Hand-over after the visit to the flying-club dealers.

They want a ready-built 3-inch quadcopter for racing and acrobatics, flown through goggles. Their pilots are tired of soldering kits. They would take 2,000 a year and sell at about 250 dollars, so our own cost, bought electronics included, should be about 170 dollars.

What it must work with:
- The pilots' goggles and handset share one digital 5.8 GHz link. The motors must stop if that link is lost.
- They own four-cell lithium packs, 16.8 V when full, with XT30 plugs. Plugging and unplugging takes 20 N.
- Pack and action camera together weigh up to 230 g. They go on with the pilot's own strap, 20 mm wide and about 1 mm thick.

What it must do:
- Give 24 N of thrust at full power.
- Weigh 173 g without the pack.
- Fit, propellers on and pack off, into a case compartment of 190 x 220 mm, 55 mm deep.
- Let the pilot set the view anywhere from level to 45 degrees up, at the field.
- Let the pilot change a broken propeller at the field with one tool.
- Take the usual knocks. They named 80 N on the end of one arm, up or down, without a break.
- Fly in dry weather in air of up to 40 °C, from grass, dust or concrete.
- Be found by ear when it comes down in long grass.

Crashes are part of the sport, so they expect spares to be simple and cheap. They have no preference on how anything is made or where it is bought.

**Design reasoning**

**What the brief loads**

Four rotors share 24 N, so each pulls 6 N. In flight the payload cannot press on its deck with more than the whole thrust, so I take 24 N there. The battery plug sees 20 N both ways. The hardest case for the frame is the 80 N knock on one arm.

**Fitting four discs round a narrow body**

A 3.1-inch propeller sweeps 79 mm. I put the motors 93 mm apart fore and aft and 116 mm apart across, a diagonal of 148.7 mm. The outline is 93 + 79 = 172 mm by 116 + 79 = 195 mm. Front and rear discs clear each other by 14 mm, and the blades pass nearly 3 mm outside the top plate's edge.

A square with the same diagonal has 105 mm sides, and its blades would strike the standoffs. A square of 116 mm clears them but is 195 mm long, over the 190 mm compartment.

**Two boards side by side**

The flight controller lies ahead of the speed controller, and the video unit sits above the latter. The alternative is one tower of all three. That adds at least 6.4 mm for a board, its grommet lips and its nut. The antenna, now 48.6 mm above the floor, would reach the full 55 mm, and the battery would sit higher.

Side by side, the video unit's top is 22 mm above the base plate. Standoffs of 24 mm leave 2 mm under the top plate.

**Plates: where the cost aim decides**

Carbon laminate is stiffer and lighter, but costs several times as much as glass-epoxy. I take FR4, 3.2 mm for the base and 2 mm for the top. It insulates, lets radio through, and can be routed by the same people who rout the circuit boards. Aluminium of equal thickness would be about 40% heavier and stay bent after a crash.

The base and its arms are one piece. Bolted arms would be cheaper spares, but need a second plate and more screws. After a break the wires stay soldered; ties and tape are cut, the buzzer is prised off, and the parts are unscrewed and moved to a new plate.

Each arm is 9.4 x 3.2 mm, a section modulus of 9.4 × 3.2² / 6 = 16 mm³. The arm's end lies 12 mm past the motor and 58 mm from the body, so 80 N there gives 80 × 58 / 16 = 290 MPa. FR4 breaks at about 350 MPa along its cloth, but the arms lie 23 degrees off it. At full strength an arm would break at 120 N on the motor, which is 120 × 46 / 58 = 95 N at the arm's end; off the cloth it is less, and the knock needs 290 / 350 = 83% of full strength. Unless strips cut at 23 degrees hold 290 MPa in a bending test, the arms must be wider or the base thicker.

**Thrust, torque and current**

I buy a 1507 outrunner of 3,800 rpm/V. The three-blade 3.1 x 4 propeller should give 6 N at 40,000 rpm for 0.052 N·m. The motor gives 0.058 N·m at its 23 A peak. Hovering with full payload takes about 1 N a rotor, or 0.052 / 6 = 0.009 N·m, against 0.025 N·m steady.

The voltage suffices: 40,000 / 3,800 = 10.5 V of back-EMF. A fresh pack of 35 milliohms at 88 A still gives 16.8 − 3.1 = 13.7 V.

Two 3 x 6 x 2.5 mm ball bearings carry the shaft; a washer and clip below take the upward pull. Each speed controller channel carries 35 A for ten seconds.

One flanged M5 lock nut holds each propeller. Two small screws would be lighter, but are easily lost in grass. The nylon insert holds on all four right-hand threads, whichever way the rotor turns.

**Tilting the view**

The camera hangs between two soft TPU brackets on the front standoffs, 19 mm apart. One M2 screw a side is both pivot and clamp. A fixed wedge would be simpler but gives one angle only. At 45 degrees the lens rises 16 mm above its pivot and the top plate's underside is only 11.7 mm above it, so the plate has an 18 mm wide notch.

**A soft tail for plug, capacitor and antenna**

One TPU holder grips both rear standoffs. It seats the XT30 plug upright, the 470 µF capacitor beside it and the antenna, which leans back. A plug hanging on its leads would pass the 20 N to the solder. Here a 1 mm floor takes the push, and the holder's grip passes it to the standoffs. The walls' grip and two small barbs take the pull, while the pilot pinches the ribbed block.

**How the pieces are made**

- Both plates are routed from stock sheet, so every feature is a through-cut with rounded inner corners.
- The standoffs are turned from 6061-T6 bar, tumbled and anodised.
- Brackets and holder are injection moulded; 2,000 sets a year carry the moulds. The holder's outside has 0.6 degrees of draft, and its slanted antenna hole is drilled afterwards.
- The two boards are multilayer FR4, etched and machine-placed.
- Motors, propellers, camera, video unit, antenna, plug and fasteners are bought. At 8,000 motors a year, winding and balancing our own would not pay.

**Wires**

Three phase wires run along each arm, sleeved at the motor and taped at mid-arm. The front sets are tied to tabs on the base plate. An eight-way lead joins the boards. Two 16 AWG leads loop from the plug to the speed controller. The camera lead has slack for the tilt. Control arrives through the video unit, so there is no separate receiver.

**Assembly and service**

1. Motors go on from above with screws from below, then the board screws and first nuts.
2. Boards on grommets follow, then phase wires, buzzer, tape and ties.
3. Standoffs go on. The tail is loaded on the bench and pushed down flush with their tops.
4. Battery leads and capacitor legs are soldered while their pads are open from above. The video unit then covers the board.
5. The camera goes on with its brackets, then the top plate, and last the propellers.

Four M3 screws open the bay again.

**Check against the brief**

- Compartment: met, 172 x 195 x 48.6 mm against 190 x 220 x 55 mm.
- Mass 173 g: missed. Motors 68 g, plates 46 g, video unit 19 g and about 54 g for the rest make 187 g, without the wires and the boards' chips. Thinner carbon plates would recover about 12 g, at a price. Even that leaves 187 − 12 = 175 g before wires and chips, so I ask the dealers: would they take it at somewhat over 187 g?
- Thrust 24 N: to be tested; on a fresh pack the estimate meets it with hardly any margin, for two seconds at a time. A shortfall calls for a stronger motor.
- Payload 230 g: to be tested. I estimate 0.6 mm of sag under 24 N, with 2 mm free over the video unit, or 1 mm where the strap runs between. The 20.5 x 2 mm slots take the strap.
- View from level to 45 degrees: met; the lens meets a plate only at 28 degrees down and 93 up.
- Propeller change: met, one nut and one 8 mm spanner.
- 80 N knock: to be tested, the strips first. FR4 remains short of carbon in a crash.
- Plug, 20 N: to be tested both ways. The floor sees only about 1 MPa, but friction alone keeps the holder from sliding down the standoffs, and the barbs that take the pull are small. If either slips, the holder needs a spacer below it or a harder TPU.
- 16.8 V pack: met on voltage by the motors (16.8 V), video unit (26.4 V) and capacitor (35 V); the ratings of the speed controller and flight controller are still to be stated, and the plug's heat is to be tested. The 92 A burst is three times the XT30's 30 A rating. Bursts in quick succession, or a long pull at half that current, could overheat the plug and start a fire, so the controllers must be set to allow two seconds in all above 30 A, then hold the pack's current to 20 A for 31 seconds; the model has only the two-second burst so far. The plug heats with the square of the current, and over those 33 seconds that equals a steady √((92² × 2 + 20² × 31) / 33) = 29.8 A. During the hold the pilot lacks full power, but 20 A is still over three times what hovering takes. I ask the dealers whether two seconds in 33 will do for racing; until they answer, it stays open. A test before release must show that the plug stays cool enough.
- 40 °C air: to be tested. I expect the speed controller at 70 to 90 °C in the propellers' draught. In still air it would overheat at high power and could start a fire, so the controllers must be set to cut the power back, not off, once the board reaches 100 °C, a limit the model lacks. That is 10 °C above the hottest I expect in normal flight, which the test has to confirm.
- Grass, dust and concrete: to be tested. The motors and boards are open, and the feet are screw heads 2 mm high. The boards still need a coat of lacquer.
- Simple, cheap spares: not costed. The plates are flat and the mounts push on, but a new base plate means a full strip-down.
- 5.8 GHz link: to be tested with the pilots' sets, as is the stop of all motors when it is lost.
- Found by ear: to be tested. The buzzer's glue face on the arm's edge is only 12 mm². If it drops off it needs a clip, and to sound with the pack torn off, a cell of its own.
- Cost: not costed. FR4 plates, moulded mounts and catalogue motors serve it. All parts must be priced against the 170 dollars before release.

One more trade-off: the arms ring at about 150 Hz. Hovering with full payload, the rotors turn at 40,000 / 60 × √(1/6) = 270 Hz, well above that, but they pass through it at low throttle. The flight controller's gyro filter is yet to be set with a notch at 150 Hz, so that the motors don't answer the ringing. The arms themselves still ring, and a flight test must show whether the picture shakes. The model still has the heavier FR4 plates, and nothing in it damps the arms; if the picture shakes, the camera needs softer brackets, as stiffer arms would ring nearer to the hovering speed.

design.py (build123d, millimetres) builds the pieces and their assembly, and ends with product, the parts list, where each made piece names the folder of its shop programs. Its other words: bodies: what moves as one, the first standing still; joins: how the copies of a body hold; joints: a tree, each at 0 in the pose drawn; holds_by: the pair that keeps a setting, or hand, or load; stops: copies that meet at the end of a range; cables: drawn only; order: each copy with the way it comes from, and how far; show: about six seconds of the product at work; in_place: wound, tied or threaded where it sits; yearly: how many are made in a year; spec: the ratings, loads, sizes and flows of such a product; drives: what moves each axis; tools: tool points with their payload; balances: it walks, flies, swims or balances. Part 1 of 2:

FILE: design.py
"""3-inch FPV quadcopter, digital video build. The nose points to -x, the left side to -y."""
import functools
import math

from build123d import *


# ---------------------------------------------------------------- frame
MOTOR_X, MOTOR_Y = 46.5, 58
FLOOR_GAP = 2  # the heads of the motor screws are the feet
BASE_T, TOP_T = 3.2, 2
BASE_Z = FLOOR_GAP + BASE_T
POST_X, POST_Y, POST_D, POST_L = 50, 12.5, 5, 24
POST_THREAD, POST_DRILL, POST_BREAK, POST_PLAIN = 7.5, 10, 0.3, 1.5
BAY_Z = BASE_Z + POST_L
M2, M2_PITCH, M2_CLEAR = 2, 0.4, 2.2
M3, M3_PITCH, M3_CLEAR = 3, 0.5, 3.2
M5, M5_PITCH = 5, 0.8
CAMERA_SCREW_L, MOTOR_SCREW_L, FRAME_SCREW_L, FRONT_SCREW_L, REAR_SCREW_L = 5, 6, 8, 14, 25
# Plain and nylon-insert nuts: across flats, height of the hexagon, its chamfer; the lock collar's diameter, the height over it, its chamfer.
NUTS = {M2: (4, 1.6, 0.25, 3.8, 2.8, 0.3), M5: (8, 4.7, 0.5, 7.8, 6.2, 0.4)}
INSERT_D, INSERT_T, INSERT_LIP_D, INSERT_LIP_T = 7, 1.2, 6.2, 0.3  # the nylon ring in a propeller nut, and the lip rolled over it
FLANGE_D, FLANGE_T, FLANGE_RISE = 10.8, 0.7, 0.7  # the propeller nut's
M2_NUT_H, M2_LOCK_NUT_H, M5_NUT_H = NUTS[M2][1], NUTS[M2][4], NUTS[M5][4]

ARM_ANGLE, ARM_W = 67, 9.4
# Corners of half a motor pad: along the arm from the motor, across it, radius.
PAD_CORNERS = [(-9.5, ARM_W / 2, 8), (-3.3, 10.8, 2.6), (3, 7.8, 6), (15.2, 12.8, 2.6), (8.4, 0, 5)]
# Corners of the body's right side between the arms, from rear to front, with the tab for the cable tie.
WAIST_CORNERS = [(25.3, 20, 13), (10.6, 20, 5), (2.9, 29.2, 2.8), (-1, 22.5, 6), (-23.4, 15.5, 19)]
BODY_HALF_W, BODY_END, BODY_END_R, BODY_SCOOP, BODY_SCOOP_R = 15.7, 54, 3, 49.4, 30
ARMPIT_R = 2.5
MOTOR_PCD, CLIP_HOLE = 12, 6  # four M2 on a 12 mm circle, the 15xx motor standard
CAMERA_WINDOW_X, CAMERA_WINDOW = -41.3, (11.6, 22.5, 4.5)
VENT_WINDOW = (12, 12, 3)  # under each board
TIE_X, TIE_Y, TIE_ANGLE, TIE_SLOT = 2.3, 20.3, 40, (4.2, 1.8)

TOP_HALF_W, TOP_END, TOP_R = 15.75, 53.4, 3.2
NOTCH_X, NOTCH_HALF_W, NOTCH_R = -35.3, 9, 4
TOP_TAIL, TOP_SCOOP, TOP_SCOOP_R = 54.3, 49.8, 30
SLOT_N, SLOT_PITCH, SLOT_MID, SLOT_L, SLOT_W = 8, 8.3, 4.4, 20.5, 2

# ---------------------------------------------------------------- motor, a bought 1507 outrunner; heights from the arm's top face
FOOT_T, FOOT_D, LOBE_R, LOBE_ROOT_R = 3, 9, 2.1, 1.5
TUBE_D, TUBE_TOP, COLLAR_D = 7.6, 12.6, 8.6
BEARING_BORE, BEARING_D, BEARING_W = 3, 6, 2.5  # MR63ZZ
BALLS, BALL_D, RING_T, SHIELD_T = 8, 0.9, 0.45, 0.15
BEARING_LOW, BEARING_STEP_D = 0.3, 5.2
BEARING_HIGH = TUBE_TOP - BEARING_W
LEAD_IN, GLUE_GAP = 0.3, 0.04
PRESS_LEAD = 0.15  # lead-in of the cap's two seats
STATOR_D, STATOR_H, STATOR_Z, TEETH = 15, 7, 5.3, 9
YOKE_D, TOOTH_W, SHOE_T, SLOT_MOUTH = 9.2, 1.5, 0.6, 1.1
COIL_IN, COIL_OUT, COIL_W, COIL_END = 4.7, 6.6, 3.3, 1.1
LEAD_Z, LEAD_BLOCK = 2.7, (2, 4.2, 2.4)  # where the leads join the winding
BELL_D, RING_Z, RING_TOP, RING_BORE = 18.9, 3.9, 13.4, 17.5
MAGNETS, MAGNET_ARC, MAGNET_Z, MAGNET_H, AIR_GAP = 12, 25, 5, 7.2, 0.15
SPACER_H, SPACER_PLAY = 1.5, 0.2  # the cap's teeth between the magnets; degrees of play on each side
RIM_TOP, RIM_BORE, RIM_BREAK, SPIGOT_H = 15.1, 16, 0.4, 1.2
SEAT_Z, SEAT_D, CAP_HUB_Z = 16.4, 9, 13.8
SPOKES, SPOKE_W, SPOKE_OFFSET, WINDOW_R, WINDOW_IN, WINDOW_OUT = 3, 1.6, 2.2, 0.9, 4.7, 8.5
FLUTE_W, FLUTE_DEEP = 0.6, 0.5  # along the top of each spoke
SHAFT_TOP, SHAFT_END, SHAFT_PLAY = 28.4, -1.6, 0.005
SHAFT_STEP_D, SHAFT_COLLAR_D, SHAFT_COLLAR_Z, SHAFT_SEAT_D = 4, 6.6, 13, 5.2
THREAD_Z, SHAFT_HOLE_D, SHAFT_HOLE_L = 20, 2, 7  # M5, the standard propeller mount
WASHER_D, WASHER_T = 4.2, 0.2  # a shim, picked to leave 0.1 of end play
CLIP_GROOVE_D, CLIP_D, CLIP_T, CLIP_GROOVE_W = 1.9, 4.5, 0.5, 0.55  # DIN 6799

# ---------------------------------------------------------------- propeller, a bought 3.1-inch one; heights from its seat
HUB_D, HUB_H, HUB_BREAK, BLADES, ROOT_R = 11.4, 5.8, 0.3, 3, 1
HUB_BORE = M5 + 0.02  # a push fit on the M5 propeller shaft
# Blade sections: radius, leading edge (y, z), trailing edge (y, z), thickness, thickness of the trailing edge, camber. The pitch of the outer third is 100.
BLADE = [(3.6, (3, 3.9), (-3.4, 2), 2.4, 1.3, 0), (7, (4.2, 4.5), (-4.6, 0.4), 2.1, 0.8, 0.25), (10.5, (5.3, 5.1), (-5.9, -1.2), 1.7, 0.45, 0.5),
         (15, (5.8, 5.3), (-6.8, -1.7), 1.4, 0.3, 0.5), (21, (5.5, 5.2), (-6.4, -1.1), 1.2, 0.25, 0.4), (27, (4.5, 4.8), (-5.1, -0.1), 1, 0.25, 0.25),
         (32, (3.5, 4.3), (-4.2, 0.6), 0.85, 0.25, 0.15), (36, (2.6, 4), (-3.8, 1.2), 0.7, 0.25, 0.1), (39.6, (1.8, 3.8), (-3.7, 1.6), 0.6, 0.25, 0.1)]
TIP_CORNERS = [(38.4, 3, 2.2), (39.5, -4.3, 1.4)]  # the raked tip, seen from above
# Each rotor: its quadrant, its hand (1: anticlockwise from above), and the angles of propeller and bell.
ROTORS = {"rear right": (1, 1, -1, 0.5, 10), "front right": (-1, 1, 1, 100, 70), "rear left": (1, -1, 1, 42, 25), "front left": (-1, -1, -1, 16.5, 25)}

# ---------------------------------------------------------------- boards
STACK = 20  # 20 x 20 mm, M2, the mini stack standard
BOARD_T, BOARD_HOLE = 1.6, 3
GROMMET_D, GROMMET_LIP, GROMMET_SQUEEZE = 4.4, 1.6, 0.25  # each lip as fitted, and what its nut has taken off it
GROMMET_Z = BASE_Z + M2_NUT_H
BOARD_Z = GROMMET_Z + GROMMET_LIP
BOARD_TOP = BOARD_Z + BOARD_T
UPPER_NUT_Z = BOARD_TOP + GROMMET_LIP
FC_X, FC_L, FC_W, FC_R = -10, 30, 31, 2.5
ESC_X, ESC_HALF_L, ESC_HALF_W, ESC_SIDE, ESC_END, ESC_R = 28.5, 18.5, 16, 13.2, 8.5, 1
PHASE_PITCH, PHASE_Y, PHASE_PAD = 4.2, 14.3, (3.2, 2.2)
BATTERY_PAD_X, BATTERY_PAD_Y, BATTERY_PAD, BATTERY_HOLE = 16, 3.3, (4, 5.6), 3
BATTERY_LEAD_Y, CAN_LEG_Y = 3.9, 1.3  # where the battery leads and the capacitor's legs lie on those pads
SOLDER_H, BATTERY_SOLDER = 1.5, (3.2, 5.2, 2.2)
# Sockets, on their boards: middle of the body, and the angle by which a mouth toward -y is turned.
USB_AT, USB_SIZE = (2.7, 13.3, 180), (7.5, 5, 2.5)  # micro-B
FC_LINK_AT, FC_SPARE_AT, FC_VIDEO_AT = (-12.2, 0.5, -90), (12.2, -2.4, 90), (6.6, 5.4, 180)
ESC_LINK_AT = (-15.7, 0, -90)  # under the board
SH_PITCH, SH_DEPTH, SH_H, SH_WALL, SH_CAVITY, SH_PLUG_OUT, SH_GRIP = 1, 4.25, 2.9, 0.5, 3, 1.8, 0.04  # JST SH
# Wire holes on the flight controller.
BUZZER_PADS = [(-12.9, 13.9), (-10.9, 13.9)]
VIDEO_PADS = [(13.7, 11.2), (13.7, 9.2)]
SPARE_PADS = ([(-13.7, y) for y in (8, 10, 12)] + [(x, 14.2) for x in (8.6, 10.6, 12.6)] + [(x, -14.2) for x in range(-12, 13, 2)]
              + [(x, y) for x in (-13.7, 13.7) for y in (-10, -12)])
CONTROL_PAD = (4, -14.2)  # the spare pad that takes the video unit's control signal
WIRE_HOLE = 0.8

VIDEO_Z = UPPER_NUT_Z + M2_NUT_H
VIDEO_W, VIDEO_POSTS, VIDEO_POST_D, VIDEO_WAIST = 29, 25.5, 4.2, 1.6
VIDEO_LOW, VIDEO_PCB, VIDEO_MID, VIDEO_HIGH, VIDEO_LEDGE = 3.8, 1, 5, 3.2, 0.6
VIDEO_POCKET_D, VIDEO_USB_X, VIDEO_USB = 7.6, -2, (8.9, 3.2)  # USB-C
VIDEO_PAD_Y, VIDEO_PAD_PITCH, VIDEO_PAD, VIDEO_PADS_N = 4.4, 1.2, (1.8, 0.9, 1), 6  # its wire pads, in a notch of the front face
COAX_PLUG, COAX_Y = (3.2, 8, 1.6), -3  # micro-coaxial plugs, flush in the camera's back and in the video unit's top
UFL_D, UFL_H, UFL_L, UFL_TAIL_W = 2, 1.6, 3, 1.4  # u.FL antenna plug

# ---------------------------------------------------------------- camera and its brackets
PIVOT_X, PIVOT_Z, TILT, TILT_MOST = -43.7, 17.5, 30, 45
CAMERA_BAY = 19  # the micro camera standard
CAMERA_W, CAMERA_H, CAMERA_FLANGE, CAMERA_FRONT, CAMERA_BOSS_D, CAMERA_THREAD = 16, 19, 2, 1, 4, 3.5
CASE_W, CAMERA_BACK = 14, 5.5
MOUNT_D, MOUNT_END = 12, 5.8
BARREL_D, BARREL_PITCH, BARREL_L = 8, 0.5, 4  # M8 lens thread
LENS_PROFILE = [(MOUNT_END, 6.4), (8.2, 6.4), (8.2, 5.4), (11.4, 5.4), (12.4, 7), (15.7, 7), (16.2, 6.5)]  # along the axis, radius
GLASS_D, GLASS_Z, GLASS_RISE = 11.4, 15.6, 1.1
SLEEVE_D, SLEEVE_BLEND = 7.4, 0.75
SLEEVE_GRIP, CAN_GRIP, XT_GRIP = 0.2, 0.24, 0.3  # the soft seats are so much under size
SOFT_LEAD = 0.4  # lead-in at the mouth of each soft seat
SOFT_DRAFT = 0.6  # moulded
BRACKET_Z, BRACKET_H, BRACKET_T, BRACKET_END, BRACKET_R = 10.2, 12.5, 2, -35.3, 3.2
SECOND_HOLE, ARC_R, ARC_FROM, ARC_SWEEP = (-41.8, 14.2), 6.2, 42, 48

# ---------------------------------------------------------------- tail
HOLDER_H, HOLDER_WALL, HOLDER_WEB = 11, 1.3, 2
HOLDER_Z = BAY_Z - HOLDER_H
XT_X, XT_Y, XT_ANGLE, XT_TOP = 60.8, 9.8, -30, 29.9
CAN_X, CAN_Y, CAN_D, CAN_L, CAN_TOP = 58, 0.3, 10, 20, XT_TOP
CAN_SKIN, CAN_RIM_R, CAN_BEAD_Z, CAN_BEAD_R, CAN_LEG_PITCH = 0.2, 0.5, 2.4, 0.7, 5
XT_L, XT_W, XT_H, XT_CORNER, XT_WALL, XT_CAVITY, XT_PITCH = 10.2, 5.2, 10.7, 1.4, 0.5, 6, 5  # XT30
XT_PIN_D, XT_CUP_D, XT_CUP_L = 2, 3.4, 7
XT_RECESS_L, XT_RECESS_DEEP, XT_RECESS_H, XT_RECESS_Z = 6, 0.4, 3, 1.2  # the plug's finger recesses, from its foot
XT_FLOOR, XT_WINDOW = XT_TOP - XT_H - HOLDER_Z, (8.6, 3.6)  # the plug stands on a floor, with a window for its leads
RIB_L, RIB_H, RIB_OUT, RIB_ZS = 8, 1.2, 0.7, (3, 8)
AERIAL_AT, AERIAL_RISE, AERIAL_YAW = (63, -8.2, 29.2), 42, -4
AERIAL_TUBE_D, AERIAL_TUBE_L, AERIAL_BORE, STEM_D, STEM_IN = 6, 11, 2.4, 2.6, 9.5
STEM_BREAK = 0.2
NECK_AT, NECK_D, DOME_AT, DOME_END, DOME_D = 8.3, 5, 9.7, 23.7, 11.3
DIMPLE_R, DIMPLE_DEEP = 10, 0.6

# ---------------------------------------------------------------- wiring
PHASE_D, BATTERY_D, SIGNAL_D, COAX_D, AERIAL_LEAD_D = 1.5, 2.8, 0.7, 1.4, 1.1
SHRINK_U, SHRINK_L, SHRINK_Z, SHRINK_SLOPE, SHRINK_T = -15.2, 9.6, 1.8, 7, 0.3
TAPE_U, TAPE_L, TAPE_T = -25.7, 6, 0.25
TIE_W, TIE_T, TIE_ROOM, TIE_HEAD = 1.8, 0.8, 2.2, (2.4, 3.2, 3.2)
BUZZER_D, BUZZER_L, BUZZER_U, BUZZER_Z = 9, 5.5, -34.6, 7.5

LOW = (Align.CENTER, Align.CENTER, Align.MIN)
QUADRANTS = [(1, 1), (-1, 1), (1, -1), (-1, -1)]


# ================================================================ helpers
def turned(angle, u, v=0):
    c, s = math.cos(math.radians(angle)), math.sin(math.radians(angle))
    return u * c - v * s, u * s + v * c


def rounded_outline(corners):
    """A face inside corners (x, y, radius), each rounded by its own radius."""
    arcs = []
    for before, (x, y, r), after in zip(corners[-1:] + corners, corners, corners[1:] + corners):
        p = Vector(x, y)
        u, v = (Vector(*before[:2]) - p).normalized(), (Vector(*after[:2]) - p).normalized()
        half = math.acos(u.dot(v)) / 2
        reach = r / math.tan(half)
        arcs.append((p + u * reach, p + (u + v).normalized() * (r / math.sin(half) - r), p + v * reach))
    with BuildSketch() as outline:
        with BuildLine():
            for (a, m, b), following in zip(arcs, arcs[1:] + arcs):
                if (a - b).length > 1e-6:
                    ThreePointArc(a, m, b)
                Line(b, following[0])
        make_face()
    face = outline.sketch.face()
    return face if face.normal_at().Z > 0 else -face


def both_sides(half):
    """Corners of a right half, from the centre line to the centre line, and their mirror images."""
    return half + [(x, -y, r) for x, y, r in reversed(half) if y]


def section(points):
    """A half section (radius, z) to revolve about z."""
    with BuildSketch(Plane.XZ) as half:
        Polygon(*points, align=None)
    return half.sketch


def motor_place(sx, sy):
    """On the arm's top face under a motor, x pointing out along the arm."""
    return Pos(sx * MOTOR_X, sy * MOTOR_Y, BASE_Z) * Rot(0, 0, sy * (90 - sx * (90 - ARM_ANGLE)))


def on_arm(sx, sy, u, v, z=0):
    """A point u along an arm from its motor, v toward the waist, z over the arm."""
    x, y = turned(ARM_ANGLE, u, v)
    return sx * (MOTOR_X + x), sy * (MOTOR_Y + y), BASE_Z + z


MOTOR_HOLES = [turned(45 + 90 * k, MOTOR_PCD / 2) for k in range(4)]
POSTS = [(sx * POST_X, sy * POST_Y) for sx, sy in QUADRANTS]
STACK_HOLES = [(sx * STACK / 2, sy * STACK / 2) for sx, sy in QUADRANTS]
FC_SCREWS = [(FC_X + x, y) for x, y in STACK_HOLES]
ESC_SCREWS = [(ESC_X + x, y) for x, y in STACK_HOLES]
PHASE_XS = [(k - 2.5) * PHASE_PITCH for k in range(6)]
TIE_SPAN = (Vector(*WAIST_CORNERS[1][:2]) - Vector(TIE_X, TIE_Y)).dot(Vector(*turned(TIE_ANGLE, 1)))


# ================================================================ frame
def base_outline():
    pad = [(u, -v, r) for u, v, r in PAD_CORNERS] + PAD_CORNERS[-2::-1]
    pad = [(*on_arm(1, 1, u, v)[:2], r) for u, v, r in pad]
    armpit = pad[0][0] - (pad[0][1] - BODY_HALF_W) / math.tan(math.radians(ARM_ANGLE))
    rear = [(BODY_SCOOP, 0, BODY_SCOOP_R), (BODY_END, BODY_HALF_W, BODY_END_R), (armpit, BODY_HALF_W, ARMPIT_R), *pad]
    return rounded_outline(both_sides(rear + WAIST_CORNERS + [(-x, y, r) for x, y, r in reversed(rear)]))


def make_base_plate():
    with BuildPart() as plate:
        extrude(base_outline(), amount=BASE_T)
        with BuildSketch():
            with Locations((CAMERA_WINDOW_X, 0)):
                RectangleRounded(*CAMERA_WINDOW)
            with Locations((FC_X, 0), (ESC_X, 0)):
                RectangleRounded(*VENT_WINDOW)
            for side in (1, -1):
                with Locations((TIE_X, side * TIE_Y)):
                    SlotOverall(*TIE_SLOT, rotation=side * TIE_ANGLE + 90)
        extrude(amount=BASE_T, mode=Mode.SUBTRACT)
        with Locations(*POSTS):
            Hole(M3_CLEAR / 2)
        with Locations(*FC_SCREWS, *ESC_SCREWS):
            Hole(M2_CLEAR / 2)
        with Locations(*[motor_place(*q) for q in QUADRANTS]):
            Hole(CLIP_HOLE / 2)
            with Locations(*MOTOR_HOLES):
                Hole(M2_CLEAR / 2)
    return plate.part


def make_top_plate():
    corners = [(TOP_SCOOP, 0, TOP_SCOOP_R), (TOP_TAIL, TOP_HALF_W, TOP_R), (-TOP_END, TOP_HALF_W, TOP_R), (-TOP_END, NOTCH_HALF_W, TOP_R), (NOTCH_X, NOTCH_HALF_W, NOTCH_R)]
    with BuildPart() as plate:
        extrude(rounded_outline(both_sides(corners)), amount=TOP_T)
        with BuildSketch():
            with Locations((SLOT_MID, 0)):
                with GridLocations(SLOT_PITCH, 0, SLOT_N, 1):
                    SlotOverall(SLOT_L, SLOT_W, rotation=90)
        extrude(amount=TOP_T, mode=Mode.SUBTRACT)
        with Locations(*POSTS):
            Hole(M3_CLEAR / 2)
    return plate.part


def make_standoff():
    r, core = POST_D / 2, (M3 - M3_PITCH) / 2
    end = [(0, POST_DRILL), (core, POST_DRILL - core * math.tan(math.radians(31))), (core, POST_THREAD), (M3 / 2, POST_THREAD), (M3 / 2, 0), (r - POST_BREAK, 0), (r, POST_BREAK)]
    with BuildPart() as post:
        revolve(section(end + [(x, POST_L - z) for x, z in reversed(end)]), Axis.Z)
    return post.part


def soft_seat(d, height):
    """The room in a soft sleeve, with a lead-in at its lower mouth."""
    with BuildPart() as room:
        revolve(section([(0, 0), (d / 2 + SOFT_LEAD, 0), (d / 2, SOFT_LEAD), (d / 2, height), (0, height)]), Axis.Z)
    return room.part


def make_camera_bracket(side=1):
    """About its standoff, from its lower edge; side 1 is the right one."""
    face = CAMERA_BAY / 2 - POST_Y
    length = BRACKET_END + POST_X
    second = (SECOND_HOLE[0] + POST_X, SECOND_HOLE[1] - BRACKET_Z)
    cheek = Plane((0, face + BRACKET_T, 0), (1, 0, 0), (0, -1, 0))
    bore = soft_seat(POST_D - SLEEVE_GRIP, BRACKET_H)
    with BuildPart() as bracket:
        with BuildSketch(cheek) as plate:
            Rectangle(length, BRACKET_H, align=Align.MIN)
            fillet(plate.vertices().group_by(Axis.X)[-1], BRACKET_R)
            with Locations((PIVOT_X + POST_X, PIVOT_Z - BRACKET_Z), second):
                Circle(M2_CLEAR / 2, mode=Mode.SUBTRACT)
            with BuildLine(mode=Mode.PRIVATE) as arc:
                CenterArc(second, ARC_R, ARC_FROM, ARC_SWEEP)
            SlotArc(arc.line.edge(), M2_CLEAR, mode=Mode.SUBTRACT)
        extrude(amount=BRACKET_T)
        Cylinder(SLEEVE_D / 2, BRACKET_H, align=LOW)
        fillet([e for e in bracket.edges().filter_by(Axis.Z) if abs(e.center().Y - face - BRACKET_T) < 0.01 and 0 < e.center().X < SLEEVE_D / 2], SLEEVE_BLEND)
        add(bore, mode=Mode.SUBTRACT)
        if side < 0:
            mirror(bracket.part, Plane.XZ, mode=Mode.REPLACE)
    return bracket.part


def make_right_camera_bracket():
    return make_camera_bracket(1)


def make_left_camera_bracket():
    return make_camera_bracket(-1)


def xt30_outline(inset=0):
    """The XT30's section: square at the plus end, bevelled at the minus end."""
    l, w, c = XT_L / 2 - inset, XT_W / 2 - inset, XT_CORNER - 0.6 * inset
    return rounded_outline([(-l, -w, 0.4), (l - c, -w, 0.8), (l, c - w, 0.8), (l, w - c, 0.8), (l - c, w, 0.8), (-l, w, 0.4)])


def plug_seat():
    """The room for the battery plug, from the holder's lower edge. The floor takes the push of plugging. The walls' grip and two barbs in the plug's recesses
    take the pull; the fingers that hold the ribbed block press the barbs home."""
    wall, foot = (XT_W - XT_GRIP) / 2, XT_FLOOR + XT_RECESS_Z
    tip = XT_W / 2 - XT_RECESS_DEEP
    bore, mouth = xt30_outline(XT_GRIP / 2), xt30_outline(XT_GRIP / 2 - SOFT_LEAD)
    with BuildPart() as seat:
        loft([Pos(0, 0, XT_FLOOR) * bore, Pos(0, 0, HOLDER_H - SOFT_LEAD) * bore, Pos(0, 0, HOLDER_H) * mouth], ruled=True)
        with BuildSketch(Plane.YZ):
            Polygon((wall, foot), (wall, foot + XT_RECESS_H - 0.4), (tip, foot + 1), (tip, foot), align=None)
            mirror(about=Plane.YZ)
        extrude(amount=XT_RECESS_L / 2 - 0.3, both=True, mode=Mode.SUBTRACT)
        with BuildSketch():
            SlotOverall(*XT_WINDOW)
        extrude(amount=XT_FLOOR)
    return seat.part


XT_PLACE = Pos(XT_X, XT_Y) * Rot(0, 0, XT_ANGLE)
AERIAL_PLACE = Pos(*AERIAL_AT) * Rot(0, 0, AERIAL_YAW) * Rot(0, 90 - AERIAL_RISE, 0)


def make_tail_holder(drilled=True):
    """Sleeves on both rear standoffs, with seats for capacitor, battery plug and antenna; from its lower edge."""
    aerial = Pos(0, 0, -HOLDER_Z) * AERIAL_PLACE
    block_l, block_w = XT_L + 2 * HOLDER_WALL, XT_W + 2 * HOLDER_WALL
    web = Vector(CAN_X - POST_X, CAN_Y + POST_Y)
    post_seat, can_seat = soft_seat(POST_D - SLEEVE_GRIP, HOLDER_H), Pos(CAN_X, CAN_Y, HOLDER_H) * Rot(180, 0, 0) * soft_seat(CAN_D - CAN_GRIP, HOLDER_H)
    with BuildPart() as holder:
        with BuildSketch():
            with Locations((CAN_X, CAN_Y)):
                Circle(CAN_D / 2 + HOLDER_WALL)
            with Locations(XT_PLACE):
                RectangleRounded(block_l, block_w, HOLDER_WALL)
            offset(amount=SLEEVE_BLEND)
            offset(amount=-SLEEVE_BLEND)  # rounds both notches between ring and block, where the mould's steel would run out to a fin
            with Locations((POST_X, POST_Y), (POST_X, -POST_Y)):
                Circle(SLEEVE_D / 2)
            with Locations((POST_X, POST_Y)):
                Rectangle(SLEEVE_D + 0.4, SLEEVE_D, align=(Align.MIN, Align.CENTER))  # bridge to the plug's block
            with Locations((POST_X, -POST_Y)):
                Rectangle(web.length, HOLDER_WEB, rotation=math.degrees(math.atan2(web.Y, web.X)), align=(Align.MIN, Align.CENTER))
        extrude(amount=HOLDER_H, taper=SOFT_DRAFT)
        with BuildSketch(*[Plane(XT_PLACE).offset(z) for z in RIB_ZS]):
            with Locations((0, block_w / 2)):
                Trapezoid(RIB_L + 2 * RIB_OUT, 2 * RIB_OUT, 45)  # finger ribs
        extrude(amount=RIB_H / 2, both=True)
        with Locations(aerial):
            Cylinder(AERIAL_TUBE_D / 2, AERIAL_TUBE_L, align=(Align.CENTER, Align.CENTER, Align.MAX))
            if drilled:
                CounterSinkHole(AERIAL_BORE / 2, AERIAL_BORE / 2 + SOFT_LEAD, counter_sink_angle=90)  # right through, for the antenna's lead and plug
        with Locations((POST_X, POST_Y), (POST_X, -POST_Y)):
            add(post_seat, mode=Mode.SUBTRACT)
        add([can_seat, XT_PLACE * plug_seat()], mode=Mode.SUBTRACT)
    return holder.part


# ================================================================ motor
def motor_foot_outline():
    with BuildSketch() as foot:
        Circle(FOOT_D / 2)
        for angle in (45, -45):
            SlotCenterToCenter(MOTOR_PCD, 2 * LOBE_R, rotation=angle)
        fillet([v for v in foot.vertices() if abs(math.hypot(v.X, v.Y) - FOOT_D / 2) < 0.01 and min(abs(v.X), abs(v.Y)) > 0.01], LOBE_ROOT_R)
    return foot.sketch


def make_motor_base():
    seat, step, low = BEARING_D / 2, BEARING_STEP_D / 2, BEARING_LOW + BEARING_W
    with BuildPart() as base:
        extrude(motor_foot_outline(), amount=FOOT_T)
        revolve(section([(0, FOOT_T), (COLLAR_D / 2, FOOT_T), (COLLAR_D / 2, STATOR_Z), (TUBE_D / 2, STATOR_Z), (TUBE_D / 2, TUBE_TOP - LEAD_IN), (TUBE_D / 2 - LEAD_IN, TUBE_TOP), (0, TUBE_TOP)]), Axis.Z)
        revolve(section([(0, 0), (seat + LEAD_IN, 0), (seat, LEAD_IN), (seat, low), (step, low), (step, BEARING_HIGH), (seat, BEARING_HIGH),
                         (seat, TUBE_TOP - LEAD_IN), (seat + LEAD_IN, TUBE_TOP), (0, TUBE_TOP)]), Axis.Z, mode=Mode.SUBTRACT)  # both bearing seats
        with Locations(*MOTOR_HOLES):
            Hole(M2 / 2)
    return base.part


def make_stator_stack():
    with BuildPart() as stack:
        with BuildSketch(Plane.XY.offset(STATOR_Z)):
            Circle(STATOR_D / 2)
            Circle(STATOR_D / 2 - SHOE_T, mode=Mode.SUBTRACT)
            with PolarLocations(STATOR_D / 2, TEETH):
                Rectangle(4 * SHOE_T, SLOT_MOUTH, mode=Mode.SUBTRACT)
            with PolarLocations((YOKE_D + STATOR_D - 2 * SHOE_T) / 4, TEETH, 180):
                Rectangle((STATOR_D - YOKE_D) / 2, TOOTH_W)
            Circle(YOKE_D / 2)
            Circle((TUBE_D + GLUE_GAP) / 2, mode=Mode.SUBTRACT)
        extrude(amount=STATOR_H)
    return stack.part


def make_winding():
    """Nine coils round the teeth, their links below, and the joint with the three leads."""
    with BuildPart() as winding:
        for k in range(TEETH):
            way = turned(180 + 360 * k / TEETH, 1)
            with BuildSketch(Plane((COIL_IN * way[0], COIL_IN * way[1], STATOR_Z + STATOR_H / 2), (0, 0, 1), way)):
                RectangleRounded(STATOR_H + 2 * COIL_END, COIL_W, COIL_END + 0.2)
                Rectangle(STATOR_H, TOOTH_W, mode=Mode.SUBTRACT)
            extrude(amount=COIL_OUT - COIL_IN)
        with BuildSketch(Plane.XY.offset(STATOR_Z - COIL_END - 0.3)):
            Circle(COIL_OUT - 0.4)
            Circle(COIL_IN + 0.4, mode=Mode.SUBTRACT)
        extrude(amount=COIL_END)
        with Locations((-COIL_OUT + 0.4, 0, LEAD_Z + 0.4)):
            Box(*LEAD_BLOCK)
    return winding.part


BALL_CIRCLE = (BEARING_BORE + BEARING_D) / 4


def make_bearing_outer_ring():
    r, shield = BEARING_D / 2, BEARING_BORE / 2 + RING_T + 0.05
    end = [(r - RING_T, 2 * SHIELD_T), (shield, 2 * SHIELD_T), (shield, SHIELD_T), (r - RING_T, SHIELD_T), (r - RING_T, 0), (r - 0.1, 0), (r, 0.1)]
    with BuildPart() as ring:
        revolve(section(end + [(x, BEARING_W - z) for x, z in reversed(end)]), Axis.Z)
        with Locations((0, 0, BEARING_W / 2)):
            Torus(BALL_CIRCLE, BALL_D / 2 + 0.02, mode=Mode.SUBTRACT)  # raceway
    return ring.part


def make_bearing_inner_ring():
    # The balls are drawn on the ring and turn with it
    with BuildPart() as ring:
        Cylinder(BEARING_BORE / 2 + RING_T, BEARING_W, align=LOW)
        Hole(BEARING_BORE / 2)
        with Locations((0, 0, BEARING_W / 2)):
            with PolarLocations(BALL_CIRCLE, BALLS, 20):
                Sphere(BALL_D / 2, rotation=(0, 0, 180))
    return ring.part


def shaft_profile():
    """(radius, z) from the clip's end to the threaded end."""
    r, groove, seat = (BEARING_BORE - SHAFT_PLAY) / 2, CLIP_GROOVE_D / 2, SHAFT_SEAT_D / 2
    return [(r - LEAD_IN, SHAFT_END), (r, SHAFT_END + LEAD_IN), (r, -CLIP_T), (groove, -CLIP_T), (groove, CLIP_GROOVE_W - CLIP_T), (r, CLIP_GROOVE_W - CLIP_T),
            (r, TUBE_TOP), (SHAFT_STEP_D / 2, TUBE_TOP), (SHAFT_STEP_D / 2, SHAFT_COLLAR_Z), (SHAFT_COLLAR_D / 2, SHAFT_COLLAR_Z), (SHAFT_COLLAR_D / 2, CAP_HUB_Z),
            (seat, CAP_HUB_Z), (seat, SEAT_Z - PRESS_LEAD), (M5 / 2, SEAT_Z), (M5 / 2, SHAFT_TOP - 0.6), (M5 / 2 - 0.6, SHAFT_TOP)]


def make_motor_shaft():
    floor = SHAFT_TOP - SHAFT_HOLE_L
    with BuildPart() as shaft:
        revolve(section([(0, SHAFT_END), *shaft_profile(), (SHAFT_HOLE_D / 2, SHAFT_TOP), (SHAFT_HOLE_D / 2, floor + SHAFT_HOLE_D / 2 * math.tan(math.radians(20))), (0, floor)]), Axis.Z)
    return shaft.part


def cap_window():
    """One of the cap's air windows, between two slanted spokes."""
    with BuildSketch() as windows:
        Circle(WINDOW_OUT)
        Circle(WINDOW_IN, mode=Mode.SUBTRACT)
        with PolarLocations(0, SPOKES):
            with Locations((0, SPOKE_OFFSET)):
                Rectangle(BELL_D, SPOKE_W, align=(Align.MIN, Align.CENTER), mode=Mode.SUBTRACT)
        corners = [v for v in windows.vertices() if any(abs(abs(turned(-360 * k / SPOKES, v.X, v.Y)[1] - SPOKE_OFFSET) - SPOKE_W / 2) < 0.001 for k in range(SPOKES))]
        fillet(corners, WINDOW_R)
    return windows.faces().sort_by(Axis.Y)[-1]


def make_bell_cap():
    r, spigot, bore = BELL_D / 2, RING_BORE / 2, SHAFT_SEAT_D / 2
    low = RING_TOP - SPIGOT_H
    inner, outer = RIM_BORE / 2 + PRESS_LEAD, spigot - 2 * PRESS_LEAD
    spacer = revolve(section([(inner, low - SPACER_H), (outer, low - SPACER_H), (outer, low + PRESS_LEAD), (inner, low + PRESS_LEAD)]), Axis.Z, 360 / MAGNETS - MAGNET_ARC - 2 * SPACER_PLAY)
    with BuildPart() as flute:
        with BuildSketch(Plane.XZ.offset(-SPOKE_OFFSET)):
            Polygon((SEAT_D / 2, SEAT_Z - FLUTE_DEEP), (RIM_BORE / 2, RIM_TOP - FLUTE_DEEP), (RIM_BORE / 2, SEAT_Z), (SEAT_D / 2, SEAT_Z), align=None)
        extrude(amount=FLUTE_W / 2, both=True)
    with BuildPart() as cap:
        revolve(section([(bore, SEAT_Z), (SEAT_D / 2, SEAT_Z), (RIM_BORE / 2, RIM_TOP), (r - RIM_BREAK, RIM_TOP), (r, RIM_TOP - RIM_BREAK), (r, RING_TOP), (spigot, RING_TOP),
                         (spigot, low + PRESS_LEAD), (spigot - PRESS_LEAD, low), (RIM_BORE / 2, low), (RIM_BORE / 2, CAP_HUB_Z), (bore + PRESS_LEAD, CAP_HUB_Z), (bore, CAP_HUB_Z + PRESS_LEAD)]), Axis.Z)
        with BuildSketch(Plane.XY.offset(RING_TOP)):
            with PolarLocations(0, SPOKES):
                add(cap_window())
        extrude(amount=SEAT_Z, mode=Mode.SUBTRACT)
        with PolarLocations(0, SPOKES):
            add(flute.part, mode=Mode.SUBTRACT)
        with PolarLocations(0, MAGNETS, MAGNET_ARC + SPACER_PLAY):
            add(spacer)
    return cap.part


def make_flux_ring():
    r, bore = BELL_D / 2, RING_BORE / 2
    with BuildPart() as ring:
        revolve(section([(bore, RING_Z), (r - LEAD_IN, RING_Z), (r, RING_Z + LEAD_IN), (r, RING_TOP), (bore + PRESS_LEAD, RING_TOP), (bore, RING_TOP - PRESS_LEAD)]), Axis.Z)
    return ring.part


def make_magnet():
    inner, outer = STATOR_D / 2 + AIR_GAP, (RING_BORE - GLUE_GAP) / 2
    with BuildPart() as magnet:
        revolve(section([(inner, MAGNET_Z), (outer, MAGNET_Z), (outer, MAGNET_Z + MAGNET_H), (inner, MAGNET_Z + MAGNET_H)]), Axis.Z, MAGNET_ARC)
    return magnet.part


def make_thrust_washer():
    with BuildPart() as washer:
        Cylinder(WASHER_D / 2, WASHER_T, align=LOW)
        Hole(BEARING_BORE / 2 + 0.05)
    return washer.part


def make_e_clip():
    with BuildPart() as clip:
        with BuildSketch():
            Circle(CLIP_D / 2)
            Circle(CLIP_GROOVE_D / 2, mode=Mode.SUBTRACT)
            Polygon((0, 0.8), (0, -0.8), (CLIP_D / 2, -1.1), (CLIP_D / 2, 1.1), align=None, mode=Mode.SUBTRACT)
        extrude(amount=CLIP_T)
    return clip.part


# ================================================================ propeller
def camber_point(row, s):
    """The middle of a blade section at the share s of its chord."""
    x, (ly, lz), (ty, tz), _, edge, camber = row
    return Vector(x, ly + (ty + 0.4 * edge - ly) * s, lz + (tz - lz) * s + 4 * camber * s * (1 - s))


def blade_section(row):
    """An aerofoil: round nose, thickest at a third of the chord, running out to a thin round trailing edge."""
    x, _, trailing, thick, edge, _ = row
    steps = [k / 6 for k in range(-6, 7)]  # from the tail along the underside, round the nose and back over the top
    skin = [camber_point(row, u * u) + Vector(0, 0, u * (1.3 * (thick - 0.6 * edge) * (1 - u * u) + edge / 2)) for u in steps]
    return Wire([Edge.make_spline(skin, parameters=steps), Edge.make_three_point_arc(skin[-1], Vector(x, *trailing), skin[0])])


@functools.cache
def blade():
    (lx, ly, lr), (tx, ty, tr) = TIP_CORNERS
    with BuildPart() as one:
        loft([Face(blade_section(row)) for row in BLADE])
        plan = rounded_outline([(0, -HUB_D, 0), (tx - HUB_D, -HUB_D, 0), (tx, ty, tr), (lx, ly, lr), (lx - HUB_D, HUB_D, 0), (0, HUB_D, 0)])
        extrude(plan, amount=2 * HUB_H, both=True, mode=Mode.INTERSECT)
    return one.part


def make_propeller(hand=1):
    """The blades are blended into an over-long hub, which is then cut to its height."""
    r, over = HUB_D / 2, 2 * ROOT_R
    with BuildPart() as propeller:
        with Locations((0, 0, -over)):
            Cylinder(r, HUB_H + 2 * over, rotation=(0, 0, 180 / BLADES), align=LOW)
        with PolarLocations(0, BLADES):
            add(blade())
        fillet([e for e in propeller.edges().filter_by(GeomType.BSPLINE) if math.hypot((e @ 0.5).X, (e @ 0.5).Y) < r + 0.01], ROOT_R)
        Cylinder(r + HUB_BREAK, over, align=(Align.CENTER, Align.CENTER, Align.MAX), mode=Mode.SUBTRACT)
        revolve(section([(0, HUB_H), (r - HUB_BREAK, HUB_H), (r + 0.1, HUB_H - HUB_BREAK - 0.1), (r + 0.1, HUB_H + over), (0, HUB_H + over)]), Axis.Z, mode=Mode.SUBTRACT)
        Hole(HUB_BORE / 2)
        chamfer(propeller.edges().filter_by(GeomType.CIRCLE).filter_by(lambda e: e.radius < HUB_BORE / 2 + 0.01).sort_by(Axis.Z)[0], LEAD_IN)
        if hand < 0:
            mirror(propeller.part, Plane.XZ, mode=Mode.REPLACE)
    return propeller.part


def make_anticlockwise_propeller():
    return make_propeller(1)


def make_clockwise_propeller():
    return make_propeller(-1)


# ================================================================ boards and what sits on them
def make_flight_controller():
    with BuildPart() as board:
        with BuildSketch():
            RectangleRounded(FC_L, FC_W, FC_R)
        extrude(amount=BOARD_T)
        with Locations(*STACK_HOLES):
            Hole(BOARD_HOLE / 2)
        with Locations(*BUZZER_PADS, *VIDEO_PADS, *SPARE_PADS):
            Hole(WIRE_HOLE / 2)
    return board.part


def make_speed_controller():
    half = [(ESC_HALF_L, ESC_END, ESC_R), (ESC_SIDE, ESC_HALF_W, ESC_R), (-ESC_SIDE, ESC_HALF_W, ESC_R), (-ESC_HALF_L, ESC_END, ESC_R)]
    with BuildPart() as board:
        extrude(rounded_outline(both_sides(half)), amount=BOARD_T)
        with Locations(*STACK_HOLES):
            Hole(BOARD_HOLE / 2)
        with Locations((BATTERY_PAD_X, BATTERY_PAD_Y), (BATTERY_PAD_X, -BATTERY_PAD_Y)):
            Hole(BATTERY_HOLE / 2)  # plated; the solder in it anchors the battery lead's pad
    return board.part


def make_grommet():
    r, waist, lip = GROMMET_D / 2, BOARD_HOLE / 2, GROMMET_LIP + GROMMET_SQUEEZE
    top = 2 * lip + BOARD_T
    with BuildPart() as grommet:
        revolve(section([(M2 / 2 + 0.05, 0), (r - 0.3, 0), (r, 0.3), (r, lip), (waist, lip), (waist, top - lip),
                         (r, top - lip), (r, top - 0.3), (r - 0.3, top), (M2 / 2 + 0.05, top)]), Axis.Z)
    return grommet.part


def make_solder_joint():
    with BuildPart() as joint:
        with BuildSketch():
            RectangleRounded(*PHASE_PAD, 0.9)
        extrude(amount=SOLDER_H)
        fillet(joint.faces().sort_by(Axis.Z)[-1].edges(), 0.85)
    return joint.part


def make_battery_solder():
    """Covers the strands of a battery lead and a leg of the capacitor, and fills their pad's hole; from the board's top face."""
    long, wide, high = BATTERY_SOLDER
    with BuildPart() as joint:
        with BuildSketch():
            with Locations(((BATTERY_PAD[0] - long) / 2, 0)):
                RectangleRounded(long, wide, 1.4)
        extrude(amount=high)
        fillet(joint.faces().sort_by(Axis.Z)[-1].edges(), 1.3)
        Cylinder((BATTERY_HOLE - GLUE_GAP) / 2, BOARD_T, align=(Align.CENTER, Align.CENTER, Align.MAX))
    return joint.part


def make_usb_socket():
    w, depth, h = USB_SIZE
    mouth = lambda t: [(-w / 2 + t, h - t), (-w / 2 + t, 1 + t / 2), (-w / 2 + 1 + t / 2, t), (w / 2 - 1 - t / 2, t), (w / 2 - t, 1 + t / 2), (w / 2 - t, h - t)]
    with BuildPart() as socket:
        with BuildSketch(Plane.XZ):
            Polygon(*mouth(0), align=None)
        extrude(amount=depth / 2, both=True)
        with BuildSketch(Plane.XZ.offset(-depth / 4)):
            Polygon(*mouth(0.3), align=None)
            with Locations((0, h * 0.6)):
                Rectangle(5, 0.6, mode=Mode.SUBTRACT)  # tongue
        extrude(amount=depth, mode=Mode.SUBTRACT)
        with Locations((-2.3, -0.4, h), (2.3, -0.4, h)):
            Box(0.7, 1.2, 0.8, mode=Mode.SUBTRACT)  # latch windows
    return socket.part


def make_socket(ways):
    """JST SH socket about its middle, the mouth toward -y."""
    with BuildPart() as socket:
        Box((ways + 2) * SH_PITCH, SH_DEPTH, SH_H)
        with Locations((0, (SH_CAVITY - SH_DEPTH) / 2, 0)):
            Box((ways + 2) * SH_PITCH - 2 * SH_WALL, SH_CAVITY, SH_H - 2 * SH_WALL, mode=Mode.SUBTRACT)
    return socket.part


def make_plug(ways):
    """JST SH plug, where it sits in its socket."""
    with BuildPart() as plug:
        with Locations((0, (SH_CAVITY - SH_DEPTH) / 2, 0)):
            Box((ways + 2) * SH_PITCH - 2 * SH_WALL + SH_GRIP, SH_CAVITY, SH_H - 2 * SH_WALL + SH_GRIP)
        with Locations((0, -(SH_DEPTH + SH_PLUG_OUT) / 2, 0)):
            Box((ways + 2) * SH_PITCH, SH_PLUG_OUT, SH_H - 0.4)
        with Locations((0, -SH_DEPTH / 2 - SH_PLUG_OUT, 0)):
            with GridLocations(SH_PITCH, 0, ways, 1):
                Box(SIGNAL_D + 0.1, 0.6, 1.4, mode=Mode.SUBTRACT)  # wire entries
    return plug.part


def video_layer(height, inset):
    """A layer of the video unit: a square with a post on each corner."""
    with BuildPart() as layer:
        with BuildSketch():
            RectangleRounded(VIDEO_W - 2 * VIDEO_WAIST, VIDEO_W - 2 * VIDEO_WAIST, 1)
            for angle in (0, 90):
                RectangleRounded(VIDEO_W - 2 * inset, 17, 1.2, rotation=angle)
            with GridLocations(VIDEO_POSTS, VIDEO_POSTS, 2, 2):
                Circle(VIDEO_POST_D / 2)
            with Locations(*STACK_HOLES):
                Circle(M2_CLEAR / 2, mode=Mode.SUBTRACT)
        extrude(amount=height)
    return layer.part


def make_video_lower_shell():
    with BuildPart() as shell:
        add(video_layer(VIDEO_LOW, 0))
        with GridLocations(2.6, 0, 7, 1):
            Box(1, VIDEO_W - 6, 1, mode=Mode.SUBTRACT)  # cooling grooves
    return shell.part


def make_video_board():
    with BuildPart() as board:
        add(video_layer(VIDEO_PCB, -0.2))
    return board.part


def make_video_frame():
    with BuildPart() as frame:
        add(video_layer(VIDEO_MID, 0))
        with Locations((0, 0, VIDEO_MID)):
            with PolarLocations(VIDEO_W / 2, 2, 90):
                Box(2, 15, 3.6, mode=Mode.SUBTRACT)  # the gaps at the board-to-board connectors
        with Locations((-VIDEO_W / 2, VIDEO_PAD_Y)):
            Box(3 * VIDEO_PAD[0], VIDEO_PADS_N * VIDEO_PAD_PITCH + 0.4, 3 * VIDEO_PAD[2], align=LOW, mode=Mode.SUBTRACT)
    return frame.part


def make_video_pad():
    with BuildPart() as pad:
        Box(*VIDEO_PAD, align=(Align.MIN, Align.CENTER, Align.MIN))
        fillet(pad.edges().filter_by(Axis.X).group_by(Axis.Z)[-1], 0.4)
    return pad.part


def make_coax_plug(grip=SH_GRIP):
    """Below its back face; without the grip, its socket."""
    long, wide, high = COAX_PLUG
    with BuildPart() as plug:
        with BuildSketch():
            Polygon((-long / 2, -wide / 2), (0.5, -wide / 2), (long / 2, 1 - wide / 2), (long / 2, wide / 2), (-long / 2, wide / 2), align=None)  # one corner is cut, as a key
            if grip:
                offset(amount=grip / 2, kind=Kind.INTERSECTION)
        extrude(amount=-high)
    return plug.part


def make_antenna_plug(grip=SH_GRIP):
    """Below its back face, the lead toward +x; without the grip, its socket."""
    with BuildPart() as plug:
        with BuildSketch():
            Circle((UFL_D + grip) / 2)
            Rectangle(UFL_L, UFL_TAIL_W, align=(Align.MIN, Align.CENTER))
        extrude(amount=-UFL_H)
    return plug.part


COAX_SOCKET = Pos((COAX_PLUG[0] - VIDEO_W) / 2 + 0.6, COAX_Y, VIDEO_HIGH)
UFL_SOCKET = Pos(VIDEO_W / 2 - UFL_L, 0, VIDEO_HIGH)


def make_video_upper_shell():
    usb = Plane((VIDEO_USB_X, -VIDEO_W / 2 - 0.4, VIDEO_USB[1] / 2), (1, 0, 0), (0, 1, 0))
    coax_socket, antenna_socket = make_coax_plug(0), make_antenna_plug(0)
    with BuildPart() as shell:
        add(video_layer(VIDEO_HIGH, 0))
        with Locations((0, 0, VIDEO_LEDGE)):
            with Locations(*STACK_HOLES):
                Cylinder(VIDEO_POCKET_D / 2, VIDEO_HIGH, align=LOW, mode=Mode.SUBTRACT)  # room for the nuts
            with GridLocations(VIDEO_POSTS, VIDEO_POSTS, 2, 2):
                Box(9, 9, VIDEO_HIGH, align=LOW, mode=Mode.SUBTRACT)
                Cylinder(1.3, 0.7, align=LOW)  # heads of the case screws
                with Locations((0, 0, 0.3)):
                    Cylinder(0.6, 1, align=LOW, mode=Mode.SUBTRACT)
        with Locations((0, 2, VIDEO_HIGH)):
            with GridLocations(2.2, 0, 5, 1):
                Box(1, 18, 1, mode=Mode.SUBTRACT)  # cooling grooves
        add([COAX_SOCKET * coax_socket, UFL_SOCKET * antenna_socket], mode=Mode.SUBTRACT)
        with Locations((-VIDEO_W / 2, COAX_Y, VIDEO_HIGH)):
            Box(2, COAX_D + 0.2, 2 * COAX_PLUG[2], mode=Mode.SUBTRACT)  # way for the camera's lead
        with BuildSketch(usb):
            SlotOverall(*VIDEO_USB)
        extrude(amount=7)
        with BuildSketch(usb):
            SlotOverall(VIDEO_USB[0] - 0.6, VIDEO_USB[1] - 0.6)
            Rectangle(6.6, 0.7, mode=Mode.SUBTRACT)  # tongue
        extrude(amount=6, mode=Mode.SUBTRACT)
    return shell.part

# ================================================================ camera: about its pivot, looking along +z, its top toward +x
def make_camera_body():
    with BuildPart() as body:
        with BuildSketch(Plane.XY.offset(-CAMERA_FLANGE)):
            RectangleRounded(CAMERA_H, CAMERA_W, 1.2)
        extrude(amount=CAMERA_FLANGE + CAMERA_FRONT)
        with BuildSketch(Plane.XY.offset(CAMERA_FRONT)):
            RectangleRounded(CAMERA_H - 1.4, CAMERA_W - 1.4, 1)
        with BuildSketch(Plane.XY.offset(MOUNT_END - 1.8)):
            RectangleRounded(MOUNT_D + 0.4, MOUNT_D + 0.4, MOUNT_D / 2 - 1)
        loft()
        Cylinder(MOUNT_D / 2, MOUNT_END, align=LOW)
        Box(CAMERA_BOSS_D + 1, CAMERA_BAY, CAMERA_BOSS_D)  # bosses for the side screws
        with Locations((0, 0, MOUNT_END)):
            Hole(BARREL_D / 2, BARREL_L + 1.5)
        with Locations((0, CAMERA_BAY / 2), (0, -CAMERA_BAY / 2)):
            Cylinder(M2 / 2, 2 * CAMERA_THREAD + 1, rotation=(90, 0, 0), mode=Mode.SUBTRACT)
    return body.part


CAMERA_SOCKET = Pos(0, 0, -CAMERA_BACK) * Rot(180, 0, 0)


def make_camera_case():
    socket = CAMERA_SOCKET * make_coax_plug(0)
    with BuildPart() as case:
        with BuildSketch(Plane.XY.offset(-CAMERA_BACK)):
            RectangleRounded(CASE_W, CASE_W, 1.2)
        extrude(amount=CAMERA_BACK - CAMERA_FLANGE)
        chamfer(case.edges().group_by(Axis.Z)[0], 0.5)
        add(socket, mode=Mode.SUBTRACT)
    return case.part


def make_camera_lens():
    with BuildPart() as lens:
        revolve(section([(0, MOUNT_END - BARREL_L), (BARREL_D / 2, MOUNT_END - BARREL_L), (BARREL_D / 2, MOUNT_END), *[(r, z) for z, r in LENS_PROFILE], (GLASS_D / 2 + 0.3, LENS_PROFILE[-1][0]), (GLASS_D / 2, GLASS_Z), (0, GLASS_Z)]), Axis.Z)
        with Locations((0, 0, MOUNT_END)):
            with PolarLocations(LENS_PROFILE[0][1], 30):
                Box(0.5, 0.6, LENS_PROFILE[1][0] - MOUNT_END, align=LOW, mode=Mode.SUBTRACT)  # grip of the lock ring
    return lens.part


def make_camera_glass():
    with BuildPart() as glass:
        with BuildSketch(Plane.XZ):
            with BuildLine():
                Polyline((0, GLASS_Z + GLASS_RISE), (0, GLASS_Z), (GLASS_D / 2, GLASS_Z))
                TangentArc((0, GLASS_Z + GLASS_RISE), (GLASS_D / 2, GLASS_Z), tangent=(1, 0))
            make_face()
        revolve(axis=Axis.Z)
    return glass.part


# ================================================================ tail fittings
def make_antenna():
    with BuildPart() as antenna:
        revolve(section([(0, -STEM_IN), (STEM_D / 2 - STEM_BREAK, -STEM_IN), (STEM_D / 2, STEM_BREAK - STEM_IN), (STEM_D / 2, NECK_AT), (NECK_D / 2 - 0.6, NECK_AT), (NECK_D / 2, DOME_AT), (DOME_D / 2, DOME_AT), (DOME_D / 2, DOME_END),
                         (0, DOME_END)]), Axis.Z)
        fillet(antenna.edges().filter_by(GeomType.CIRCLE).group_by(SortBy.RADIUS)[-1], 1.7)
        with Locations((0, 0, DOME_END + DIMPLE_R - DIMPLE_DEEP)):
            Sphere(DIMPLE_R, mode=Mode.SUBTRACT)
    return antenna.part


def can_body(skin):
    """The capacitor, so much under its sleeve's outside: rolled rims, and the bead that holds the seal."""
    with BuildPart() as body:
        with Locations((0, 0, skin)):
            Cylinder(CAN_D / 2 - skin, CAN_L - 2 * skin, align=LOW)
        fillet(body.edges().filter_by(GeomType.CIRCLE), CAN_RIM_R - skin)
        with Locations((0, 0, CAN_BEAD_Z)):
            Torus(CAN_D / 2 + CAN_BEAD_R / 2, CAN_BEAD_R + skin, mode=Mode.SUBTRACT)
    return body.part


def make_capacitor_can():
    body = can_body(CAN_SKIN)
    with BuildPart() as can:
        add(body)
        with Locations((0, 0, CAN_L - CAN_SKIN)):
            for angle in (0, 90):
                Box(CAN_D * 0.65, 0.3, 0.3, rotation=(0, 0, angle), mode=Mode.SUBTRACT)  # scored vent
    return can.part


def make_capacitor_sleeve():
    outside, inside = can_body(0), can_body(CAN_SKIN)
    with BuildPart() as sleeve:
        add(outside)
        add(inside, mode=Mode.SUBTRACT)
        Hole(CAN_D * 0.35)
    return sleeve.part


def make_xt30_housing():
    with BuildPart() as housing:
        extrude(xt30_outline(), amount=-XT_H)
        extrude(xt30_outline(XT_WALL), amount=-XT_CAVITY, mode=Mode.SUBTRACT)
        with GridLocations(XT_PITCH, 0, 2, 1):
            Hole(XT_PIN_D / 2)
        with Locations((0, 0, XT_RECESS_Z - XT_H)):
            with GridLocations(0, XT_W, 1, 2):
                Box(XT_RECESS_L, 2 * XT_RECESS_DEEP, XT_RECESS_H, align=LOW, mode=Mode.SUBTRACT)
    return housing.part


def make_xt30_pin():
    r, cup = XT_PIN_D / 2, XT_CUP_D / 2
    with BuildPart() as pin:
        revolve(section([(0, -1), (r - 0.4, -1), (r, -1.5), (r, -XT_H), (0, -XT_H)]), Axis.Z)
        with Locations((0, 0, -1)):
            Box(0.3, XT_PIN_D, 6, mode=Mode.SUBTRACT)  # spring slit
    return pin.part


def make_xt30_boot():
    # A pin's solder cup and the shrink sleeve over it are one solid
    with BuildPart() as boot:
        with Locations((0, 0, -XT_H - XT_CUP_L)):
            Cylinder(XT_CUP_D / 2, XT_CUP_L, align=LOW)
    return boot.part


def make_buzzer():
    with BuildPart() as buzzer:
        Cylinder(BUZZER_D / 2, BUZZER_L, align=LOW)
        chamfer(buzzer.edges().group_by(Axis.Z)[-1], 0.3)
        with Locations((0, 0, BUZZER_L)):
            Hole(0.9, 1.5)  # sound hole
    return buzzer.part


def make_shrink_sleeve():
    with BuildPart() as sleeve:
        with BuildSketch(Plane.YZ):
            SlotOverall(3 * PHASE_D + 0.4 + 2 * SHRINK_T, PHASE_D + 0.4 + 2 * SHRINK_T)
            SlotOverall(3 * PHASE_D + 0.4, PHASE_D + 0.4, mode=Mode.SUBTRACT)
        extrude(amount=SHRINK_L / 2, both=True)
    return sleeve.part


def make_tape_wrap():
    def loop(t):
        w, wires, top = ARM_W / 2 + t, 1.5 * PHASE_D + t, PHASE_D + 0.2 + t
        half = [(w, -BASE_T - t), (w, t / 2), (wires, top)]
        return half + [(-y, z) for y, z in reversed(half)]
    with BuildPart() as wrap:
        with BuildSketch(Plane.YZ):
            Polygon(*loop(TAPE_T), align=None)
            Polygon(*loop(0), align=None, mode=Mode.SUBTRACT)
        extrude(amount=TAPE_L / 2, both=True)
    return wrap.part


def make_cable_tie():
    """From the middle of its slot, on the plate's underside, round the tab's flank."""
    inner = lambda t: [(TIE_SLOT[1] / 2 - t, -t, 0.05 + t), (TIE_SPAN + t, -t, 0.05 + t), (TIE_SPAN + t, BASE_T + TIE_ROOM + t, 1 + t), (TIE_SLOT[1] / 2 - t, BASE_T + TIE_ROOM + t, 1 + t)]
    with BuildPart() as tie:
        with BuildSketch(Plane.XZ):
            add(rounded_outline(inner(TIE_T)))
            add(rounded_outline(inner(0)), mode=Mode.SUBTRACT)
        extrude(amount=TIE_W / 2, both=True)
        with Locations((TIE_SLOT[1] / 2 - TIE_T / 2, 0, BASE_T)):
            Box(*TIE_HEAD, align=(Align.MAX, Align.CENTER, Align.MIN))  # the head, its tail cut flush
    return tie.part


# ================================================================ screws and nuts
def make_cap_screw(length):
    with BuildPart() as screw:
        revolve(section([(0, -length), (0.75, -length), (M2 / 2, 0.25 - length), (M2 / 2, 0), (1.9, 0), (1.9, 1.8), (1.7, FLOOR_GAP), (0, FLOOR_GAP)]), Axis.Z)
        with BuildSketch(Plane.XY.offset(FLOOR_GAP)):
            RegularPolygon(0.75, 6, major_radius=False)
        extrude(amount=-1.1, mode=Mode.SUBTRACT)
    return screw.part


def make_button_screw(d, length):
    r, head, high, key = d / 2, {M2: 1.75, M3: 2.85}[d], {M2: 1.3, M3: 1.65}[d], {M2: 1.3, M3: 2}[d]
    with BuildPart() as screw:
        with BuildSketch(Plane.XZ):
            with BuildLine():
                Polyline((key * 0.62, high), (0, high), (0, -length), (r * 0.77, -length), (r, d * 0.12 - length), (r, 0), (head, 0), (head, 0.25))
                RadiusArc((head, 0.25), (key * 0.62, high), -head)
            make_face()
        revolve(axis=Axis.Z)
        with BuildSketch(Plane.XY.offset(high)):
            RegularPolygon(key / 2, 6, major_radius=False)
        extrude(amount=-high * 0.65, mode=Mode.SUBTRACT)
    return screw.part


def make_nut(d, locking=False):
    flats, high, bevel, collar, top, edge = NUTS[d]
    r, corner = flats / 2, flats / math.sqrt(3) + 0.01
    with BuildPart() as nut:
        with BuildSketch():
            RegularPolygon(r, 6, major_radius=False)
        extrude(amount=high)
        revolve(section([(0, 0), (r, 0), (corner, bevel), (corner, high - bevel), (r, high), (0, high)]), Axis.Z, mode=Mode.INTERSECT)
        if locking:
            Cylinder(collar / 2, top, align=LOW)
            chamfer(nut.edges().group_by(Axis.Z)[-1], edge)
        Hole(d / 2)
    return nut.part


def make_propeller_nut():
    body = make_nut(M5, locking=True)
    with BuildPart() as nut:
        add(body)
        revolve(section([(M5 / 2, 0), (FLANGE_D / 2, 0), (FLANGE_D / 2, FLANGE_T), (INSERT_D / 2, FLANGE_T + FLANGE_RISE), (M5 / 2, FLANGE_T + FLANGE_RISE)]), Axis.Z)
        with Locations((0, 0, M5_NUT_H)):
            Hole(INSERT_LIP_D / 2, INSERT_LIP_T)
        with Locations((0, 0, M5_NUT_H - INSERT_LIP_T - INSERT_T)):
            Cylinder(INSERT_D / 2, INSERT_T, align=LOW, mode=Mode.SUBTRACT)
    return nut.part


def make_nut_insert():
    with BuildPart() as insert:
        with Locations((0, 0, M5_NUT_H - INSERT_LIP_T - INSERT_T)):
            Cylinder(INSERT_D / 2, INSERT_T, align=LOW)
        Hole(M5 / 2)
    return insert.part


# ================================================================ places
def on_board(board_x, at, z):
    return Pos(board_x + at[0], at[1], z) * Rot(0, 0, at[2])


UPSIDE_DOWN = Rot(180, 0, 0)
